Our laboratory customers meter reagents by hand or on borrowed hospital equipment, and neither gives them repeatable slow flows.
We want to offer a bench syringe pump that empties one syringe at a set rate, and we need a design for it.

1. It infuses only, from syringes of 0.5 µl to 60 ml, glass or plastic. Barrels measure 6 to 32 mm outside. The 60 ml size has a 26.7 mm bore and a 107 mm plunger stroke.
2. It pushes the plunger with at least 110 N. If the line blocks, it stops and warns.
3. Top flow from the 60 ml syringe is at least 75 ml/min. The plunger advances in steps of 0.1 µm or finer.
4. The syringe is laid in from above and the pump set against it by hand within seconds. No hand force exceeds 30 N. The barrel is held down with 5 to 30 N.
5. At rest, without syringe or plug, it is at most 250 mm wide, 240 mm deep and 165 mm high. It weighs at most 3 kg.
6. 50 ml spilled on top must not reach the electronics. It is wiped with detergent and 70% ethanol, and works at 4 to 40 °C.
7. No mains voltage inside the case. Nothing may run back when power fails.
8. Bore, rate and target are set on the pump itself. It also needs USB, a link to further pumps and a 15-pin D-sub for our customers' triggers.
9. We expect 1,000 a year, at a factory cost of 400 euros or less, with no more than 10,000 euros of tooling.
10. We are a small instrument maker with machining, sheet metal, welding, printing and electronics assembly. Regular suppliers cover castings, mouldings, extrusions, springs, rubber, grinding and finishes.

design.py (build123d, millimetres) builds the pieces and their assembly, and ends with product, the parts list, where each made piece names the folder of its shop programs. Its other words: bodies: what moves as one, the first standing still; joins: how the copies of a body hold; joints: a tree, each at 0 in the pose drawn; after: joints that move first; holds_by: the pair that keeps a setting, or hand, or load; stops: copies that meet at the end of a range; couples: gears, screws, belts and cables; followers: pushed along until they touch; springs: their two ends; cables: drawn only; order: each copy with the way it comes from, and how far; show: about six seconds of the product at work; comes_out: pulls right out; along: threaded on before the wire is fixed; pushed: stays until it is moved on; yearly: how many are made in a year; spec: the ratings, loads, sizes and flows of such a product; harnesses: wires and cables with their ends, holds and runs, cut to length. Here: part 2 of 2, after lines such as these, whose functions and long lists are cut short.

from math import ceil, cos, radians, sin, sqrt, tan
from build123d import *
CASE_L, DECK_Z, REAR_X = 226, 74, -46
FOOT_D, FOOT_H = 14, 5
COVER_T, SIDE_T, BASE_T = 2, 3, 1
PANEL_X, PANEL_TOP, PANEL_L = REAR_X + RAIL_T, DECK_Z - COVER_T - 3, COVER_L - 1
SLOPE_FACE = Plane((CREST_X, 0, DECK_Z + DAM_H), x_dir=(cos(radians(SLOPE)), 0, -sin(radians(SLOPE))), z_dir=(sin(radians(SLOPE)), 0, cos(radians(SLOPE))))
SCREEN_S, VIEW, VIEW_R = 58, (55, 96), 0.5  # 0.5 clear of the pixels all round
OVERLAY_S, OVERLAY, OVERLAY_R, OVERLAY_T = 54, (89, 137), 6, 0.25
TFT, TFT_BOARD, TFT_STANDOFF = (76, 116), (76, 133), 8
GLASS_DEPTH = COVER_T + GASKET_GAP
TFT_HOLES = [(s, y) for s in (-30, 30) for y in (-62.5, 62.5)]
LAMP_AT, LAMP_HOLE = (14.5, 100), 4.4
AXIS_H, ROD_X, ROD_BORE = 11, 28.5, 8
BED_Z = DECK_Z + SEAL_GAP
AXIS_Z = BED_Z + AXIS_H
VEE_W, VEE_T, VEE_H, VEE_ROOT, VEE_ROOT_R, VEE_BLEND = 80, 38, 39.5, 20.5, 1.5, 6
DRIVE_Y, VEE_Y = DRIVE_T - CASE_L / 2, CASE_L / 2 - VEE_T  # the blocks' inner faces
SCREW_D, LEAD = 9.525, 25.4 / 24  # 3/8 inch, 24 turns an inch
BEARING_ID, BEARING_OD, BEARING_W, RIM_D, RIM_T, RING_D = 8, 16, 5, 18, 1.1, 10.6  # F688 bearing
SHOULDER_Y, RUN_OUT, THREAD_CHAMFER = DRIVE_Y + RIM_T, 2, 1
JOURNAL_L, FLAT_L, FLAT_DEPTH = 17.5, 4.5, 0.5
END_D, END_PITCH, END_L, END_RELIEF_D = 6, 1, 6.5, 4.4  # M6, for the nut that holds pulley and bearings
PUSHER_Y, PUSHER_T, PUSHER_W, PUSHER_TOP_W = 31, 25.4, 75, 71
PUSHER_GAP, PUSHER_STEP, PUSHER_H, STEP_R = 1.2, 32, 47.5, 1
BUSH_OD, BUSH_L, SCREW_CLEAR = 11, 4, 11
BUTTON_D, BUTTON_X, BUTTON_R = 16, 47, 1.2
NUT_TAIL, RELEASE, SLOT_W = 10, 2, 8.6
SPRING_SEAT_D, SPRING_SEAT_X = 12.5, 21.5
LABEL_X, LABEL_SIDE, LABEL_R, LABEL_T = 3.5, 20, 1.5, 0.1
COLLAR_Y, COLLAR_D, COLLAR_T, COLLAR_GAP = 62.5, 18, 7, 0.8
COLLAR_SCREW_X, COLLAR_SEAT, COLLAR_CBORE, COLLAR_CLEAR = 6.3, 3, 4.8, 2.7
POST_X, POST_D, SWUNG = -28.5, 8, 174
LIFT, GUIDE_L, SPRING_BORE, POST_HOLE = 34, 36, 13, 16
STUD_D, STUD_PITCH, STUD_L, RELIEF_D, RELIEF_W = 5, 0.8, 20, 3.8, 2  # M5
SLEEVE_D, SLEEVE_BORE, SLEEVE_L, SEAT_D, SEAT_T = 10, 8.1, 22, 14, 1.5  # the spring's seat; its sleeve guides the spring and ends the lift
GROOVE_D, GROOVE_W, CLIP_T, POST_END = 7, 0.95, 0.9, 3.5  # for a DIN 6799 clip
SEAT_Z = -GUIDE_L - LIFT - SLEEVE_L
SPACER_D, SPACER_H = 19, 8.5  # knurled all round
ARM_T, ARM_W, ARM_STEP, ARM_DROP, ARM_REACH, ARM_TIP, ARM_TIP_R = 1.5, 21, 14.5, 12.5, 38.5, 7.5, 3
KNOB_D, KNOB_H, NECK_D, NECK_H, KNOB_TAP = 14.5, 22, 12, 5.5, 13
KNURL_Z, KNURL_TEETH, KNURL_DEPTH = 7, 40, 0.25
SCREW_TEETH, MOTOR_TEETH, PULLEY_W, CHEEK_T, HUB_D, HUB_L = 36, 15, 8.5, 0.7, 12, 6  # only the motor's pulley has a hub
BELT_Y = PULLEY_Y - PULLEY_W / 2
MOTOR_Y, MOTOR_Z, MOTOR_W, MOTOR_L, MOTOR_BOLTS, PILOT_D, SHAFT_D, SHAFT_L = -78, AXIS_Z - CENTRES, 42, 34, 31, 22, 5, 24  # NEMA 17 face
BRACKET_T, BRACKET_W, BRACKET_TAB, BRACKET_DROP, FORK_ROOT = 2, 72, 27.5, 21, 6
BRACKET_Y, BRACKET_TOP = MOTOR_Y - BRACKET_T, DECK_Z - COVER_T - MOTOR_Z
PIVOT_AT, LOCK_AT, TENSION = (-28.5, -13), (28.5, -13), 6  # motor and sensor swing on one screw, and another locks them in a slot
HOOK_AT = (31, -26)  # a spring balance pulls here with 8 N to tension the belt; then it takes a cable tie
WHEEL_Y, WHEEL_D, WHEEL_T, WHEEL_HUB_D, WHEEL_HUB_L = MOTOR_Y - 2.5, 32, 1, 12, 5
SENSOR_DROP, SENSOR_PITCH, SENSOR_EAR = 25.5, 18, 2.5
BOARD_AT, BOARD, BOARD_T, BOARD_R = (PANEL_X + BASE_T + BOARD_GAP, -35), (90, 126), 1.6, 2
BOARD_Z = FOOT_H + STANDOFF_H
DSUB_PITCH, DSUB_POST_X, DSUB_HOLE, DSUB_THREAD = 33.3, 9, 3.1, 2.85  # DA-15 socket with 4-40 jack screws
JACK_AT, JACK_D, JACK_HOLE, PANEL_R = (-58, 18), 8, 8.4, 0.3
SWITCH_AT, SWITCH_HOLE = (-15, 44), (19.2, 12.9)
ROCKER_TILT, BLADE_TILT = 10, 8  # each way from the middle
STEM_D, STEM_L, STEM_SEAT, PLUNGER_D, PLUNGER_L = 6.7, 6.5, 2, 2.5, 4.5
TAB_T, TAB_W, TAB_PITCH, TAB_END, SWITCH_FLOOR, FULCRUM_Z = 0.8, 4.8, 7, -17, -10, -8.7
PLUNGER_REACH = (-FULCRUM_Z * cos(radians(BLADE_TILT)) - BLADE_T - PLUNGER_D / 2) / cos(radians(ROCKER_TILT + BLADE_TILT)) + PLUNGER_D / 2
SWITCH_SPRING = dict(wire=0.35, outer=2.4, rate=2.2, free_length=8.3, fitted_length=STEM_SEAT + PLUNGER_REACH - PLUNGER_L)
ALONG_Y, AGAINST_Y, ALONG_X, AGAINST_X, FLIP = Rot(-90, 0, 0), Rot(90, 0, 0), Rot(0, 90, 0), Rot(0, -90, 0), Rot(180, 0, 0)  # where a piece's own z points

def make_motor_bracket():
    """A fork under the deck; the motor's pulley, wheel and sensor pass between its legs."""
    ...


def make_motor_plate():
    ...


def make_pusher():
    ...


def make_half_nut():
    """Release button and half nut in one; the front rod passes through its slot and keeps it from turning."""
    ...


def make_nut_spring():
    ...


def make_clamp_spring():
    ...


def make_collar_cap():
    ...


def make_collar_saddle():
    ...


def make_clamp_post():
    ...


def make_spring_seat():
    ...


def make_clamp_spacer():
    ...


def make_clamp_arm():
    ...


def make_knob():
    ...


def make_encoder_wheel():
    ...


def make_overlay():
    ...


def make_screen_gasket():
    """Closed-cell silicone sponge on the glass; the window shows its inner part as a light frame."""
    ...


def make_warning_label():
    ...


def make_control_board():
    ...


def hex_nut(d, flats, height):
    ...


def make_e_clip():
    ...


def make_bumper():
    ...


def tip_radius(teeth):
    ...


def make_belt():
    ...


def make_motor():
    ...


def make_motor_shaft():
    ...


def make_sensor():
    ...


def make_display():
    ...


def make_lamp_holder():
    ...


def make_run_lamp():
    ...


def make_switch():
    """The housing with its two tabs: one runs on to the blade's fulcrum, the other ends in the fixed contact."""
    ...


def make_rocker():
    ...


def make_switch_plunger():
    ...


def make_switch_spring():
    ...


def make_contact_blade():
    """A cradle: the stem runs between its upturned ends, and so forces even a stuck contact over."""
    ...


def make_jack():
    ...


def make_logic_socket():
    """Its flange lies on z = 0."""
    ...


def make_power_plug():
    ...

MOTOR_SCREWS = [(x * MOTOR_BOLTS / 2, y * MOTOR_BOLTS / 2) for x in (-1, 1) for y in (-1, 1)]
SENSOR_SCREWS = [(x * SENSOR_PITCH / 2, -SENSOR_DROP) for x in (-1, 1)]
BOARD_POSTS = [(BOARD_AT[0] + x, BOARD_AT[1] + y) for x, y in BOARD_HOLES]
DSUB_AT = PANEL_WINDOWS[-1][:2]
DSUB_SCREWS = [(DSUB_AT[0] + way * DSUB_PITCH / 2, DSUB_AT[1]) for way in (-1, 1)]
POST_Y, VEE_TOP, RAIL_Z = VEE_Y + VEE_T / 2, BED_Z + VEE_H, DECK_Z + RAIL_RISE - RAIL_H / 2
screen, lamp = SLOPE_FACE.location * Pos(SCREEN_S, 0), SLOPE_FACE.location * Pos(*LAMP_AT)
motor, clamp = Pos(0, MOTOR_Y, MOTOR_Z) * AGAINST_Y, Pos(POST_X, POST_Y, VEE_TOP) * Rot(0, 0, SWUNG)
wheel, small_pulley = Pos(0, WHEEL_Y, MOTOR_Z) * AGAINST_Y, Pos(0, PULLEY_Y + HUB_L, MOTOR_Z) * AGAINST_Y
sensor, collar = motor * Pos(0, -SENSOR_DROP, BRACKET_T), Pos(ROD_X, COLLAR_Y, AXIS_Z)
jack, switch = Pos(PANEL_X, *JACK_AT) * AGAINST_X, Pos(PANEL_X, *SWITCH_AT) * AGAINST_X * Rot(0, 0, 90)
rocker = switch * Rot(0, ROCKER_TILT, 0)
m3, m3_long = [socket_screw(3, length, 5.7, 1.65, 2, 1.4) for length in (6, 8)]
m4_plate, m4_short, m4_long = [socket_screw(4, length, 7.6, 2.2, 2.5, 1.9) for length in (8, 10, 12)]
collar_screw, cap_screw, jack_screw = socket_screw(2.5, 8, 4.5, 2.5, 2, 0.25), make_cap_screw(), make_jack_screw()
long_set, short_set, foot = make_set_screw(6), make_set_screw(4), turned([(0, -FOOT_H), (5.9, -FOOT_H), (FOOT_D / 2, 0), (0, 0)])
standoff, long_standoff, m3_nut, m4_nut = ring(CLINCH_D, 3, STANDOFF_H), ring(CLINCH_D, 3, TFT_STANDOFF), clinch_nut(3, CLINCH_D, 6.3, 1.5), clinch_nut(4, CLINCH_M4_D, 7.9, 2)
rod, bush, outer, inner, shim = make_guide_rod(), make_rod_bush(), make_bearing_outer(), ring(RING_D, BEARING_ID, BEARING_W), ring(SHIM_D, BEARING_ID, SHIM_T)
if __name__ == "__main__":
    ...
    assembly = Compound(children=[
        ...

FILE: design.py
        small_pulley * Pos(SHAFT_D / 2 - FLAT_DEPTH + 4, 0, HUB_L / 2) * ALONG_X * short_set,  # Hub set screw-2
        wheel * Pos(SHAFT_D / 2 - FLAT_DEPTH + 4, 0, WHEEL_HUB_L / 2) * ALONG_X * short_set,  # Hub set screw-3
        Pos(0, BELT_Y, AXIS_Z) * make_belt(),  # Belt-1
        Pos(0, BRACKET_Y, MOTOR_Z) * Rot(0, 0, 90) * make_motor_bracket(),  # Motor bracket-1
        motor * make_motor_plate(),  # Motor plate-1
        *[motor * Pos(*at, 2 * BRACKET_T) * m4_nut for at in (PIVOT_AT, LOCK_AT)],  # Bracket nut
        *[motor * Pos(*at) * FLIP * m4_plate for at in (PIVOT_AT, LOCK_AT)],  # Tension screw
        motor * make_motor(),  # Motor-1
        motor * make_motor_shaft(),  # Motor shaft-1
        *[motor * Pos(*at, BRACKET_T) * m3 for at in MOTOR_SCREWS],  # Motor screw
        wheel * make_encoder_wheel(),  # Encoder wheel-1
        sensor * make_sensor(),  # Stall sensor-1
        *[motor * Pos(*at, BRACKET_T + SENSOR_EAR) * m3 for at in SENSOR_SCREWS],  # Sensor screw
        *[motor * Pos(*at) * FLIP * m3_nut for at in SENSOR_SCREWS],  # Sensor nut
        Pos(0, PUSHER_Y, BED_Z) * make_pusher(),  # Pusher-1
        *[Pos(x, PUSHER_Y + y, AXIS_Z) * ALONG_Y * bush for y in (-PUSHER_T / 2, PUSHER_T / 2 - BUSH_L) for x in (-ROD_X, ROD_X)],  # Rod bush
        Pos(0, PUSHER_Y, AXIS_Z) * make_half_nut(),  # Half nut-1
        Pos(-SPRING_SEAT_X, PUSHER_Y, AXIS_Z) * ALONG_X * make_nut_spring(),  # Nut spring-1
        Pos(LABEL_X, PUSHER_Y, BED_Z + PUSHER_H) * make_warning_label(),  # Warning label-1
        collar * make_collar_cap(),  # Collar cap-1
        collar * FLIP * make_collar_saddle(),  # Collar saddle-1
        *[collar * Pos(x, 0, COLLAR_SEAT) * collar_screw for x in (-COLLAR_SCREW_X, COLLAR_SCREW_X)],  # Collar screw
        clamp * make_clamp_post(),  # Clamp post-1
        clamp * Pos(0, 0, SEAT_Z) * make_clamp_spring(),  # Clamp spring-1
        clamp * Pos(0, 0, SEAT_Z) * make_spring_seat(),  # Spring seat-1
        clamp * Pos(0, 0, SEAT_Z - SEAT_T - CLIP_T) * make_e_clip(),  # E-clip-1
        clamp * make_clamp_spacer(),  # Clamp spacer-1
        clamp * Pos(0, 0, SPACER_H) * make_clamp_arm(),  # Clamp arm-1
        clamp * Pos(-POST_X, 0, SPACER_H - ARM_DROP) * make_bumper(),  # Bumper-1
        clamp * Pos(0, 0, SPACER_H + ARM_T) * make_knob(),  # Knob-1
        screen * make_display(),  # Display-1
        *[screen * Pos(s, y) * FLIP * long_standoff for s, y in TFT_HOLES],  # Display standoff
        *[screen * Pos(s, y, -TFT_STANDOFF - BOARD_T) * FLIP * m3 for s, y in TFT_HOLES],  # Display screw
        screen * Pos(0, 0, -GLASS_DEPTH) * make_screen_gasket(),  # Screen gasket-1
        screen * Pos(OVERLAY_S - SCREEN_S, 0) * make_overlay(),  # Overlay-1
        lamp * make_lamp_holder(),  # Lamp holder-1
        lamp * Pos(0, 0, -4) * make_run_lamp(),  # Run lamp-1
        Pos(*BOARD_AT, BOARD_Z) * make_control_board(),  # Control board-1
        *[Pos(x, y, FOOT_H) * standoff for x, y in BOARD_POSTS],  # Board standoff
        *[Pos(x, y, BOARD_Z + BOARD_T) * m3 for x, y in BOARD_POSTS],  # Board screw
        Pos(PANEL_X + BASE_T, *DSUB_AT) * AGAINST_X * Rot(0, 0, -90) * make_logic_socket(),  # Logic socket-1
        *[Pos(PANEL_X, *at) * AGAINST_X * jack_screw for at in DSUB_SCREWS],  # Jack screw
        switch * make_switch(),  # Power switch-1
        rocker * make_rocker(),  # Rocker-1
        rocker * Pos(0, 0, -PLUNGER_REACH) * make_switch_plunger(),  # Switch plunger-1
        rocker * Pos(0, 0, PLUNGER_L - PLUNGER_REACH) * make_switch_spring(),  # Switch spring-1
        switch * Pos(0, 0, FULCRUM_Z) * Rot(0, -BLADE_TILT, 0) * make_contact_blade(),  # Contact blade-1
        jack * make_jack(),  # Power jack-1
        jack * Pos(0, 0, -BASE_T) * FLIP * hex_nut(JACK_D, 13, 4),  # Jack nut-1
        jack * Pos(0, 0, 2) * make_power_plug(),  # Power plug-1
    ])


def copies(name, count):
    return [f"{name}-{n + 1}" for n in range(count)]


def made(folder, material, finish, **more):
    return {"folder": folder, "material": material, "finish": finish, **more}


def bought(name, material, finish, grams, **more):
    return {"bought": name, "material": material, "finish": finish, "grams": grams, **more}


def put(names, way=None, travel=20, **more):
    return {"put": [names] if isinstance(names, str) else names, **({"from": list(way), "travel": travel} if way else {}), **more}


def thread(male, d, pitch, start, end):
    return {"male": male, "d": d, "pitch": pitch, "from": start, "to": end}


def act(name, joint, grip, at, by, curve):
    return {"act": name, "joint": joint, "from": curve[0][0], "to": curve[-1][0], "grip": grip, "at": at, "hold": "Cover-1", "by": by, "curve": curve, "source": "worked"}


def on_slope(s, y, depth):
    return [*SLOPE_FACE.from_local_coords((s, y, -depth))]


def on_stem(depth):
    return [*(Vector(PANEL_X, *SWITCH_AT) + depth * Vector(STEM_WAY))]


def end(on, by, at, out, row, **more):
    return {"on": on, "by": by, "at": at, "out": out, "row": row, **more}


def lead(name, ref, unit, run, wires, **more):
    """A harness from a socket of the board to a unit under the cover; it is plugged in before the base is closed."""
    return {"name": name, "after": "Tension screw-2", "ends": {"board": {"board": "Control board-1", "ref": ref}, "unit": unit}, "runs": [{"via": ["board", *run, "unit"], "cover": "twisted"}],
            "wires": [[net, f"board.{n + 1}", f"unit.{pin}", f"AWG26 {colour}", amps] for n, (net, pin, colour, amps) in enumerate(wires)], **more}


SILVER, BLACK, ANODISED, STEEL = "#c9c9c8 paint", "#15161b paint", "#15161b anodised aluminium", "stainless steel"
STEPPER = "NEMA 17 stepper motor 0.9 deg, 1 A, 0.22 N m, 34 long"
BALL_BEARING = "flanged ball bearing F688-2RS 8x16x5"
ROCKER_SWITCH = "snap-in rocker switch 21 x 15, 6 A, 2.5 N (plunger coil: wire {wire}, outer {outer}, free length {free_length}, {rate} N/mm)".format(**SWITCH_SPRING)
X, Y, Z, NX, NY, NZ = (1, 0, 0), (0, 1, 0), (0, 0, 1), (-1, 0, 0), (0, -1, 0), (0, 0, -1)
OUTWARD, INWARD = tuple(SLOPE_FACE.z_dir), tuple(-SLOPE_FACE.z_dir)
BACK, FORWARD = SHOULDER_Y - PUSHER_Y + PUSHER_T / 2, COLLAR_Y - COLLAR_T / 2 - PUSHER_Y - PUSHER_T / 2
COLLAR_FORWARD = VEE_Y - COLLAR_Y - COLLAR_T / 2
THRUST, BARREL_Z = 133, BED_Z + VEE_ROOT + 15 * sqrt(2)  # N, and the axis of a 60 ml syringe
KNOB_AT, BUTTON_AT = [POST_X, POST_Y, VEE_TOP + SPACER_H + ARM_T + (KNURL_Z + KNOB_H) / 2], [BUTTON_X, PUSHER_Y, AXIS_Z]
STEM_WAY = (cos(radians(ROCKER_TILT)), -sin(radians(ROCKER_TILT)), 0)
LEAD_L = 190  # the base comes clear and swings aside with its leads plugged in
KNOB_OFF = 360 * (STUD_L - SPACER_H - ARM_T) / STUD_PITCH
FEED_PER_DEGREE = -LEAD / 360 * MOTOR_TEETH / SCREW_TEETH  # of the motor

product = {
    "name": "Single-syringe infusion pump",
    "yearly": 1000,
    "pieces": {
        "Cover": made("cover", "aluminium 5052-H32", SILVER),
        "Left side": made("left_side", "aluminium 5052-H32", SILVER),
        "Right side": made("right_side", "aluminium 5052-H32", SILVER),
        "Rear rail": made("rear_rail", "aluminium 6063-T6", SILVER),
        "Base": made("base", "steel DC01", SILVER),
        "Motor bracket": made("motor_bracket", "steel DC01", "zinc steel"),
        "Motor plate": made("motor_plate", "steel DC01", "zinc steel"),
        "Drive gasket": made("drive_gasket", "rubber NBR", "black rubber"),
        "V gasket": made("v_gasket", "rubber NBR", "black rubber"),
        "Drive block": made("drive_block", "aluminium 6061-T6", ANODISED),
        "End cap": made("end_cap", "aluminium 5052-H32", ANODISED),
        "V-block": made("v_block", "aluminium 6061-T6", ANODISED),
        "Pusher": made("pusher", "aluminium 6061-T6", ANODISED),
        "Guide rod": made("guide_rod", "stainless steel 303", STEEL),
        "Lead screw": made("lead_screw", "stainless steel 303", STEEL, threads=[thread(True, END_D, END_PITCH, [0, 0, -JOURNAL_L - RELIEF_W], [0, 0, -JOURNAL_L - END_L])]),
        "Half nut": made("half_nut", "phosphor bronze", "#b3a582 bronze"),
        "Rod bush": made("rod_bush", "phosphor bronze", "#4a4238 bronze"),
        "Tail bush": made("tail_bush", "phosphor bronze", "bronze"),
        "Nut spring": made("nut_spring", "stainless steel 304", STEEL),
        "Clamp spring": made("clamp_spring", "stainless steel 304", STEEL),
        "Spring seat": made("spring_seat", "phosphor bronze", "bronze"),
        "Collar cap": made("collar_cap", "aluminium 6061-T6", "aluminium"),
        "Collar saddle": made("collar_saddle", "aluminium 6061-T6", "aluminium"),
        "Clamp post": made("clamp_post", "stainless steel 303", STEEL, threads=[thread(True, STUD_D, STUD_PITCH, [0, 0, RELIEF_W], [0, 0, STUD_L])]),
        "Clamp spacer": made("clamp_spacer", "aluminium 6061-T6", ANODISED, threads=[thread(False, STUD_D, STUD_PITCH, [0, 0, 0], [0, 0, SPACER_H])]),
        "Clamp arm": made("clamp_arm", "structural steel S355", BLACK),
        "Knob": made("knob", "aluminium 6063-T6", "aluminium", threads=[thread(False, STUD_D, STUD_PITCH, [0, 0, 0], [0, 0, KNOB_TAP])]),
        "Encoder wheel": made("encoder_wheel", "aluminium 6061-T6", "aluminium"),
        "Overlay": made("overlay", "PET", "#2e2f33 plastic"),
        "Screen gasket": made("screen_gasket", "foam", "#c3c9dc rubber"),
        "Warning label": made("warning_label", "PVC", "#f2cf0a plastic"),
        "Control board": made("control_board", "FR4", "green plastic"),
        "Motor": bought(STEPPER, "steel", "blackened steel", 210, threads=[thread(False, 3, 0.5, [*at, 0], [*at, -5]) for at in MOTOR_SCREWS]),
        "Motor shaft": bought(STEPPER, "steel", "steel", 10),
        "Screw pulley": bought("GT2 timing pulley 36 teeth, bore 8, no hub", "aluminium", "aluminium", 9, threads=[thread(False, 3, 0.5, [BEARING_ID / 2, 0, PULLEY_W / 2], [tip_radius(SCREW_TEETH), 0, PULLEY_W / 2])]),
        "Motor pulley": bought("GT2 timing pulley 15 teeth, bore 5", "aluminium", "aluminium", 3, threads=[thread(False, 3, 0.5, [SHAFT_D / 2, 0, HUB_L / 2], [HUB_D / 2, 0, HUB_L / 2])]),
        "Belt": bought("GT2 timing belt 140 x 6", "rubber", "black rubber", 1),
        "Bearing outer ring": bought(BALL_BEARING, "steel", "steel", 3),
        "Bearing inner ring": bought(BALL_BEARING, "steel", "steel", 1.5),
        "Shim": bought("shim washer 8 x 10 x 0.5", "steel", "steel", 0.1),
        "Stall sensor": bought("slotted optical sensor 5 V 0.1 W, gap 3, with leads", "PC", "black plastic", 3),
        "Display": bought("4.3 inch TFT touch display module 480 x 272, serial, 5 V 1.5 W", "glass", "#93a39c plastic", 105),
        "Lamp holder": bought("panel holder for LED 3", "PA6", "black plastic", 0.1),
        "Run lamp": {"bought": "LED 3", "finish": "#6f7f78 plastic"},
        "Power switch": bought(ROCKER_SWITCH, "PA6", "black plastic", 3),
        "Rocker": bought(ROCKER_SWITCH, "PA6", "black plastic", 1),
        "Switch plunger": bought(ROCKER_SWITCH, "acetal (POM)", "white plastic", 0.03),
        "Switch spring": bought(ROCKER_SWITCH, "spring steel", "steel", 0.05),
        "Contact blade": bought(ROCKER_SWITCH, "brass C260", "silver", 0.3),
        "Power jack": {"bought": "JACK 5.5x2.1"},
        "Logic socket": bought("D-sub 15 right-angle socket with 4-40 inserts", "steel", "steel", 11, threads=[thread(False, DSUB_THREAD, 0.635, [x, 0, 0], [x, 0, -6]) for x in (-DSUB_PITCH / 2, DSUB_PITCH / 2)]),
        "Jack screw": bought("D-sub jack screw 4-40 x 5", "steel", "zinc steel", 0.7, threads=[thread(True, DSUB_THREAD, 0.635, [0, 0, 0], [0, 0, -5])]),
        "Pulley nut": {"bought": "ISO4035 M6"},
        "Jack nut": {"bought": "ISO4035 M8x1"},
        "Power plug": bought("DC plug 5.5 x 2.1 on the lead of a 24 V 50 W mains adapter", "PVC", "black plastic", 6),
        "Bumper": bought("push-in rubber bumper 13 x 9", "rubber EPDM", "black rubber", 1.5),
        "Post wiper": bought("one-lip sealing ring 8 x 12 x 3", "rubber NBR", "black rubber", 0.3),
        "Foot": {"bought": "FOOT 14x5"},
        "E-clip": {"bought": "DIN6799 7"},
        **{name: {"bought": "CLINCH M3"} for name in ("Clinch nut", "Panel nut", "Sensor nut")},
        "Bracket nut": {"bought": "CLINCH M4"},
        "Display standoff": {"bought": "STANDOFF M3x8"},
        "Board standoff": {"bought": "STANDOFF M3x6"},
        **{name: {"bought": "ISO7380 M3x6"} for name in ("Motor screw", "Sensor screw", "Display screw", "Board screw")},
        "Case screw": {"bought": "ISO7380 M3x6", "finish": STEEL},
        "Panel screw": {"bought": "ISO7380 M3x8", "finish": STEEL},
        "Cap screw": {"bought": "ISO10642 M3x8", "finish": STEEL},
        "Tension screw": {"bought": "ISO7380 M4x8"},
        "Drive block screw": {"bought": "ISO7380 M4x12"},
        "V-block screw": {"bought": "ISO7380 M4x10"},
        "Collar screw": {"bought": "ISO4762 M2.5x8", "finish": "blackened steel"},
        "Rod set screw": {"bought": "ISO4026 M3x6"},
        "Hub set screw": {"bought": "ISO4026 M3x4"},
    },
    "bodies": {
        "frame": ["Cover-1"],
        "rotor": ["Motor shaft-1", "Motor pulley-1", "Encoder wheel-1", "Hub set screw-2", "Hub set screw-3"],
        "screw": ["Lead screw-1", *copies("Bearing inner ring", 2), *copies("Shim", 2), "Screw pulley-1", "Pulley nut-1", "Hub set screw-1"],
        "pusher": ["Pusher-1", *copies("Rod bush", 4), "Nut spring-1", "Warning label-1"],
        "half nut": ["Half nut-1"],
        "collar": ["Collar cap-1", "Collar saddle-1", *copies("Collar screw", 2)],
        "clamp": ["Clamp post-1", "Spring seat-1", "E-clip-1", "Clamp spacer-1"],
        "arm": ["Clamp arm-1", "Bumper-1"],
        "knob": ["Knob-1"],
        "rocker": ["Rocker-1", "Switch spring-1"],
        "switch plunger": ["Switch plunger-1"],
        "blade": ["Contact blade-1"],
    },
    "joins": [
        *[[part, "Cover-1", "weld"] for part in ("Left side-1", "Right side-1", "Rear rail-1")],  # TIG, unbroken seams, dressed flush
        *[[side, "Rear rail-1", "weld"] for side in ("Left side-1", "Right side-1")],
        *[[part, "Cover-1", "press"] for part in (*copies("Clinch nut", 3), *copies("Display standoff", 4))],  # the nuts under the nose with an offset anvil
        *[[part, "Base-1", "press"] for part in (*copies("Board standoff", 5), *copies("Panel nut", 3))],
        *[[part, "Base-1", "glue"] for part in copies("Foot", 4)],
        *[[part, "Motor plate-1", "press"] for part in copies("Sensor nut", 2)],
        *[[part, "Motor bracket-1", "press"] for part in copies("Bracket nut", 2)],
        ["Logic socket-1", "Control board-1", "solder"],
        *[[screw, hub, "glue"] for screw, hub in zip(copies("Hub set screw", 3), ("Screw pulley-1", "Motor pulley-1", "Encoder wheel-1"))],  # thread locker
        ["Clamp spacer-1", "Clamp post-1", "glue"],
        *[[part, "Pusher-1", "press"] for part in copies("Rod bush", 4)],
        ["Tail bush-1", "V-block-1", "press"], ["Post wiper-1", "V-block-1", "press"], ["Run lamp-1", "Lamp holder-1", "snap"],
        ["Power plug-1", "Power jack-1", "press"],  # it is held by the jack's spring contacts and pulls out by hand
        ["Bumper-1", "Clamp arm-1", "snap"], ["Lamp holder-1", "Cover-1", "snap"], ["Power switch-1", "Base-1", "snap"], ["E-clip-1", "Clamp post-1", "snap"],
        ["Screen gasket-1", "Display-1", "glue"], ["Overlay-1", "Cover-1", "glue"], ["Warning label-1", "Pusher-1", "glue"],
    ],
    "joints": [
        {"name": "motor", "type": "hinge", "on": "frame", "moves": "rotor", "at": [0, MOTOR_Y, MOTOR_Z], "axis": Y},
        {"name": "screw", "type": "hinge", "on": "frame", "moves": "screw", "at": [0, DRIVE_Y, AXIS_Z], "axis": Y},
        {"name": "feed", "type": "slide", "on": "frame", "moves": "pusher", "at": [0, PUSHER_Y, AXIS_Z], "axis": Y, "range": [BACK, FORWARD + COLLAR_FORWARD], "after": {"collar": COLLAR_FORWARD}},
        {"name": "release", "type": "slide", "on": "pusher", "moves": "half nut", "at": [ROD_X, PUSHER_Y, AXIS_Z], "axis": NX, "range": [0, RELEASE]},
        {"name": "collar", "type": "slide", "on": "frame", "moves": "collar", "at": [ROD_X, COLLAR_Y, AXIS_Z], "axis": Y, "range": [BACK - FORWARD, COLLAR_FORWARD], "after": {"motor": BACK / FEED_PER_DEGREE},
         "holds_by": ["Collar cap-1", "Guide rod-2"]},  # its two screws are loosened first, and it can then turn on the rod too
        {"name": "clamp", "type": "turn-slide", "on": "frame", "moves": "clamp", "at": [POST_X, POST_Y, VEE_TOP], "axis": Z, "range": {"slide": [0, LIFT]}, "after": {"clamp.slide": 20}},
        {"name": "knob", "type": "screw", "on": "clamp", "moves": "knob", "at": KNOB_AT, "axis": Z, "pitch": STUD_PITCH, "range": [0, KNOB_OFF], "comes_out": True},
        {"name": "arm", "type": "hinge", "on": "clamp", "moves": "arm", "at": KNOB_AT, "axis": Z, "after": {"knob": 360, "clamp.slide": 20},
         "holds_by": ["Knob-1", "Clamp arm-1"]},  # with the knob off, the arm also lifts off
        {"name": "power", "type": "hinge", "on": "frame", "moves": "rocker", "at": [PANEL_X, *SWITCH_AT], "axis": Z, "range": [0, 2 * ROCKER_TILT], "holds_by": ["Switch plunger-1", "Contact blade-1"]},
        {"name": "click", "type": "slide", "on": "rocker", "moves": "switch plunger", "at": on_stem(STEM_L), "axis": STEM_WAY, "range": [-0.5, 0]},
        {"name": "contact", "type": "hinge", "on": "frame", "moves": "blade", "at": [PANEL_X - FULCRUM_Z, *SWITCH_AT], "axis": NZ, "range": [0, 2 * BLADE_TILT]},
    ],
    "stops": [
        {"joint": "feed", "at": BACK, "between": ["Pusher-1", "Bearing outer ring-1"]},
        {"joint": "feed", "at": FORWARD + COLLAR_FORWARD, "between": ["Pusher-1", "Collar cap-1"]},
        {"joint": "release", "at": 0, "between": ["Half nut-1", "Lead screw-1"]},
        {"joint": "release", "at": RELEASE, "between": ["Half nut-1", "Pusher-1"]},
        {"joint": "collar", "at": BACK - FORWARD, "between": ["Collar cap-1", "Pusher-1"]},
        {"joint": "collar", "at": COLLAR_FORWARD, "between": ["Collar cap-1", "V-block-1"]},
        {"joint": "knob", "at": 0, "between": ["Knob-1", "Clamp arm-1"]},
        {"joint": "clamp.slide", "at": 0, "between": ["Clamp spacer-1", "V-block-1"]},
        {"joint": "clamp.slide", "at": LIFT, "between": ["Spring seat-1", "V-block-1"]},
        *[{"joint": "power", "at": at, "between": ["Rocker-1", "Power switch-1"]} for at in (0, 2 * ROCKER_TILT)],
        *[{"joint": "contact", "at": at, "between": ["Contact blade-1", "Power switch-1"]} for at in (0, 2 * BLADE_TILT)],
    ],
    "followers": [
        {"joint": "contact", "between": ["Contact blade-1", "Rocker-1"], "pushed": True},  # the plunger tips it a little ahead of the stem
        {"joint": "click", "between": ["Switch plunger-1", "Contact blade-1"], "toward": 1},
    ],
    "couples": [
        {"follows": "screw", "drive": "motor", "ratio": MOTOR_TEETH / SCREW_TEETH, "between": ["Screw pulley-1", "Motor pulley-1"], "belt": "Belt-1"},
        {"follows": "feed", "drive": "screw", "ratio": -LEAD / 360, "between": ["Half nut-1", "Lead screw-1"]},  # the button opens it, and the pusher then slides by hand
    ],
    "springs": [
        {"copy": "Nut spring-1", "from": ["pusher", [-SPRING_SEAT_X, PUSHER_Y, AXIS_Z]], "to": ["half nut", [-NUT_TAIL, PUSHER_Y, AXIS_Z]]},
        {"copy": "Clamp spring-1", "from": ["clamp", [POST_X, POST_Y, VEE_TOP + SEAT_Z]], "to": ["frame", [POST_X, POST_Y, VEE_TOP - GUIDE_L]]},
        {"copy": "Switch spring-1", "from": ["rocker", on_stem(-STEM_SEAT)], "to": ["switch plunger", on_stem(PLUNGER_REACH - PLUNGER_L)]},
    ],
    "harnesses": [
        lead("Motor lead", "J2", end("Motor-1", "JST PH 6", [MOTOR_W / 2 + 6, MOTOR_Y + MOTOR_L - 5, MOTOR_Z], X, Z), [LEAD_L, [60, -47, 38], [82, -32, 24], [85, -8, 20], [66, 0, 36], [50, -5, 42]],
             [("A2", 1, "black", 1), ("A1", 3, "green", 1), ("B1", 4, "red", 1), ("B2", 6, "blue", 1)]),
        lead("Display lead", "J3", end("Display-1", "JST PH 4", on_slope(SCREEN_S - 30, 20, TFT_STANDOFF + BOARD_T + 2.5), tuple(-SLOPE_FACE.x_dir), Y), [LEAD_L, [28, 50, 48], [-5, 48, 55], [-8, 25, 58], [22, 18, 64]],
             [("+5V", 1, "red", 0.3), ("TFT_TX", 2, "yellow", 0.01), ("TFT_RX", 3, "white", 0.01), ("GND", 4, "black", 0.3)]),
        lead("Sensor lead", "J4", end("Stall sensor-1", "lead", [3, MOTOR_Y - 10, MOTOR_Z - SENSOR_DROP], X, Z, pitch=1.3), [LEAD_L, [32, 8, 50], [12, -15, 60], [28, -45, 64], [39, -70, 52], "tie", 48],
             [("+5V", 1, "red", 0.02), ("PULSE", 2, "white", 0.01), ("GND", 3, "black", 0.02)],
             holds={"tie": {"tie": "Motor plate-1", "at": [BRACKET_W / 2 + 1.2, MOTOR_Y - BRACKET_T / 2, MOTOR_Z + HOOK_AT[1]], "along": Z}}),
        lead("Lamp lead", "J5", end("Run lamp-1", "solder", on_slope(*LAMP_AT, 8), INWARD, tuple(SLOPE_FACE.x_dir), pitch=2.5), [LEAD_L, [50, 74, 40], [72, 78, 20], [105, 85, 14], [118, 96, 26], "tape", 55],
             [("LAMP_A", 1, "red", 0.01), ("LAMP_K", 2, "black", 0.01)],
             holds={"tape": {"by": "tape", "on": "Cover-1", "at": on_slope(SCREEN_S, LAMP_AT[1], COVER_T + 1), "along": tuple(-SLOPE_FACE.x_dir)}}),
        {"name": "Power wiring", "after": "Jack nut-1",
         "ends": {"jack": end("Power jack-1", "solder", [PANEL_X + 13, *JACK_AT], X, Z, pitch=3.5), "board": {"board": "Control board-1", "ref": "J1"},
                  "switch": end("Power switch-1", "spade 4.8", [PANEL_X + 11, *SWITCH_AT], X, Y, pitch=TAB_PITCH)},
         "holds": {"fork": {"at": [-9, -38, 45], "along": Y}},
         "runs": [["jack", 48, "fork", 30, "switch"], ["fork", 22, "board"]],
         "wires": [["DC", "jack.1", "switch.1", "AWG22 red", 2], ["VIN", "switch.2", "board.1", "AWG22 red", 2], ["GND", "jack.2", "board.2", "AWG22 black", 2]]},
        {"name": "Adapter lead",
         "ends": {"plug": {"on": "Power jack-1", "drawn": "Power plug-1", "by": "barrel", "at": [PANEL_X - 35, *JACK_AT], "out": NX},
                  "adapter": {"by": "open", "at": [-175, -98, 2], "out": (0.9, 0.4, 0)}},
         "runs": [["plug", 109, [-88, -63, 16], [-118, -76, 9], "adapter"]],
         "cables": [{"kind": "2x0.75 black cable", "d": 4, "from": "plug", "to": "adapter", "cores": [["DC", "1", "1", "red", 2], ["GND", "2", "2", "black", 2]]}]},
    ],
    "order": [
        put("Cover-1"), put("Rear rail-1", NX), put("Left side-1", NY), put("Right side-1", Y),
        put(copies("Clinch nut", 3), path=[[0, 0, 3], [-40, 0, 0]]), put(copies("Display standoff", 4), OUTWARD),
        {"group": "screen", "steps": [put("Display-1"), put("Screen gasket-1", OUTWARD)]},
        put("@screen", path=[tuple(-8 * SLOPE_FACE.z_dir), [-25, 0, 0], [0, 0, -70]]), put(copies("Display screw", 4), INWARD, 8),
        put("Overlay-1", OUTWARD), put("Lamp holder-1", OUTWARD), put("Run lamp-1", INWARD),
        {"group": "pusher", "steps": [
            put("Pusher-1"), put(copies("Rod bush", 4)[:2], NY), put(copies("Rod bush", 4)[2:], Y), put("Nut spring-1", X, 65), put("Half nut-1", X, 55), put("Warning label-1", Z)]},
        {"group": "holder", "steps": [
            put("V-block-1"), put("Tail bush-1", NY), put("Post wiper-1", Z), put("Clamp post-1", Z, 100), put("Clamp spacer-1", Z, 25), put("Clamp spring-1", NZ, 65), put("Spring seat-1", NZ, 35),
            put("E-clip-1", (-cos(radians(SWUNG)), -sin(radians(SWUNG)), 0), 12), put("Clamp arm-1", Z, 30), put("Bumper-1", NZ, 10), put("Knob-1", Z)]},

        {"group": "mechanism", "steps": [
            put("Drive block-1"), put(["Bearing outer ring-1", "Bearing inner ring-1"], Y), put("Shim-1", NY, 30), put(["Bearing outer ring-2", "Bearing inner ring-2"], path=[[0, -6, 0], [0, 0, 3], [0, -20, 0]]),
            put("Shim-2", NY, 25), put("Screw pulley-1", NZ, 30), put("Lead screw-1", Y, 30), put("Pulley nut-1", NY), put("Hub set screw-1", NZ), put(copies("Guide rod", 2), Y),
            put("@pusher", Y, 75),  # with its button held in
            put("@holder", Y), put(copies("Rod set screw", 4), NZ),
            put("Collar saddle-1", NZ), put("Collar cap-1", Z), put(copies("Collar screw", 2), Z)]},
        put(["Drive gasket-1", "V gasket-1"], Z), put("@mechanism", Z, 70), put(copies("V-block screw", 4), NZ),
        {"group": "bracket", "steps": [put("Motor bracket-1"), put(copies("Bracket nut", 2), NY, 10)]},
        put("@bracket", NZ, 70), put(copies("Drive block screw", 4), NZ),
        {"group": "motor", "steps": [
            put("Motor plate-1"), put(copies("Sensor nut", 2), Y, 10), put(["Motor-1", "Motor shaft-1"], Y, 30), put(copies("Motor screw", 4), NY, 10), put("Encoder wheel-1", NY, 25), put("Hub set screw-3", X),
            put("Motor pulley-1", NY), put("Hub set screw-2", X), put("Stall sensor-1", NZ), put(copies("Sensor screw", 2), NY, 10)]},
        put("@motor", path=[[0, 35, 0], [0, 0, -65]]), put("Tension screw-1", Y),
        put("Belt-1", in_place="wound"),  # an endless loop: it goes in at the block's open end, and over the motor's pulley with the plate swung up
        put("Tension screw-2", Y), put("End cap-1", NY), put(copies("Cap screw", 2), NY),
        {"group": "base", "steps": [
            put("Base-1"), put(copies("Board standoff", 5), NZ), put(copies("Panel nut", 3), X, 10),
            {"group": "board", "steps": [put("Control board-1"), put("Logic socket-1", Z)]},
            put("@board", path=[[20, 0, 0], [0, 0, 70]]), put(copies("Jack screw", 2), NX), put(copies("Board screw", 5), Z),
            put(["Power switch-1", "Rocker-1", "Switch plunger-1", "Switch spring-1", "Contact blade-1"], NX), put("Power jack-1", NX), put("Jack nut-1", X), put(copies("Foot", 4), NZ)]},
        put("@base", NZ, 70), put(copies("Panel screw", 3), NX), put(copies("Case screw", 3), NZ), put("Power plug-1", NX),
    ],
    "spec": {
        "size": [None, CASE_L, 150], "grams": 2660, "volts": 24, "watts": 50, "range_c": [4, 40], "meets": ["water", "ethanol"], "wetted": [],  # only the syringe holds liquid
        "mates": [["Motor plate-1", "NEMA 17"]],
        "work": [{"drive": "motor", "by": "motor", "out": "feed", "travel": 0.44, "newtons": THRUST, "rated": 220}],  # a turn is 6400 microsteps of 0.069 um
        "loads": [{"on": "Pusher-1", "newtons": THRUST, "way": NY, "at": [0, PUSHER_Y + PUSHER_T / 2, BARREL_Z]},
                  {"on": "V-block-1", "newtons": THRUST, "way": Y, "at": [0, VEE_Y, BED_Z + VEE_ROOT]}],
        "acts": [
            act("switch on", "power", "Rocker-1", [PANEL_X - 4.7, SWITCH_AT[0] - 6, SWITCH_AT[1]], ["Switch spring-1", ["Switch plunger-1", "Contact blade-1"]], [[0, 2.5], [8, 1.8], [12, 0], [19, -0.6], [2 * ROCKER_TILT, 2.5]]),
            act("spring clamp", "clamp.slide", "Knob-1", KNOB_AT, ["Clamp spring-1"], [[0, 11.3], [LIFT, 23.5]]),
            act("swing the clamp", "clamp.turn", "Knob-1", KNOB_AT, ["Clamp spring-1", ["Clamp spring-1", "V-block-1"], "grease on the spring's seat"], [[0, 20], [-10, 14], [-SWUNG, 14]]),
            act("press the release button", "release", "Half nut-1", BUTTON_AT, ["Nut spring-1"], [[0, 10.7], [RELEASE, 14]]),
            act("slide the pusher back", "feed", "Pusher-1", [0, PUSHER_Y, BED_Z + PUSHER_STEP], [["Rod bush-1", "Guide rod-1"], ["Rod bush-2", "Guide rod-2"]], [[0, 1.5], [-2, 1], [-100, 1]]),
            {"act": "lay in the syringe", "mate": "syringe 60 ml", "hold": "V-block-1", "by": ["its weight"], "curve": [[0, -0.9], [40, -0.9]], "source": "worked"},
            {"act": "loosen the collar screws", "mate": "hex key 2", "hold": "Cover-1", "by": ["the screws' preload"], "curve": [[0, 500], [40, 20], [360, 5]], "source": "worked"},
            act("slide the collar", "collar", "Collar cap-1", [ROD_X, COLLAR_Y, AXIS_Z + COLLAR_D / 2], ["rubbing of the loosened collar"], [[0, 0.5], [-10, 0.3]]),
            act("unscrew the knob to take the arm off", "knob", "Knob-1", KNOB_AT, [["Knob-1", "Clamp arm-1"]], [[0, 300], [20, 5], [KNOB_OFF, 5]]),
            {"act": "key press", "mate": "fingertip", "grip": "Display-1", "at": on_slope(SCREEN_S, 0, GLASS_DEPTH), "by": ["touch film"], "curve": [[0, 0], [0.1, 1]], "source": "worked"},
        ],
    },
    "show": [
        {"move": {"power": 2 * ROCKER_TILT}, "seconds": 0.2}, {"light": True, "seconds": 0.2}, {"move": {"release": RELEASE}, "seconds": 0.3}, {"move": {"release": 0}, "seconds": 0.2},
        {"move": {"clamp.slide": 25}, "seconds": 0.4}, {"move": {"motor": -80 / FEED_PER_DEGREE}, "seconds": 1.2},
        {"move": {"clamp.turn": -SWUNG}, "seconds": 0.6}, {"move": {"clamp.slide": 0}, "seconds": 0.4}, {"move": {"motor": 10 / FEED_PER_DEGREE}, "seconds": 3, "steady": True},
    ],
}
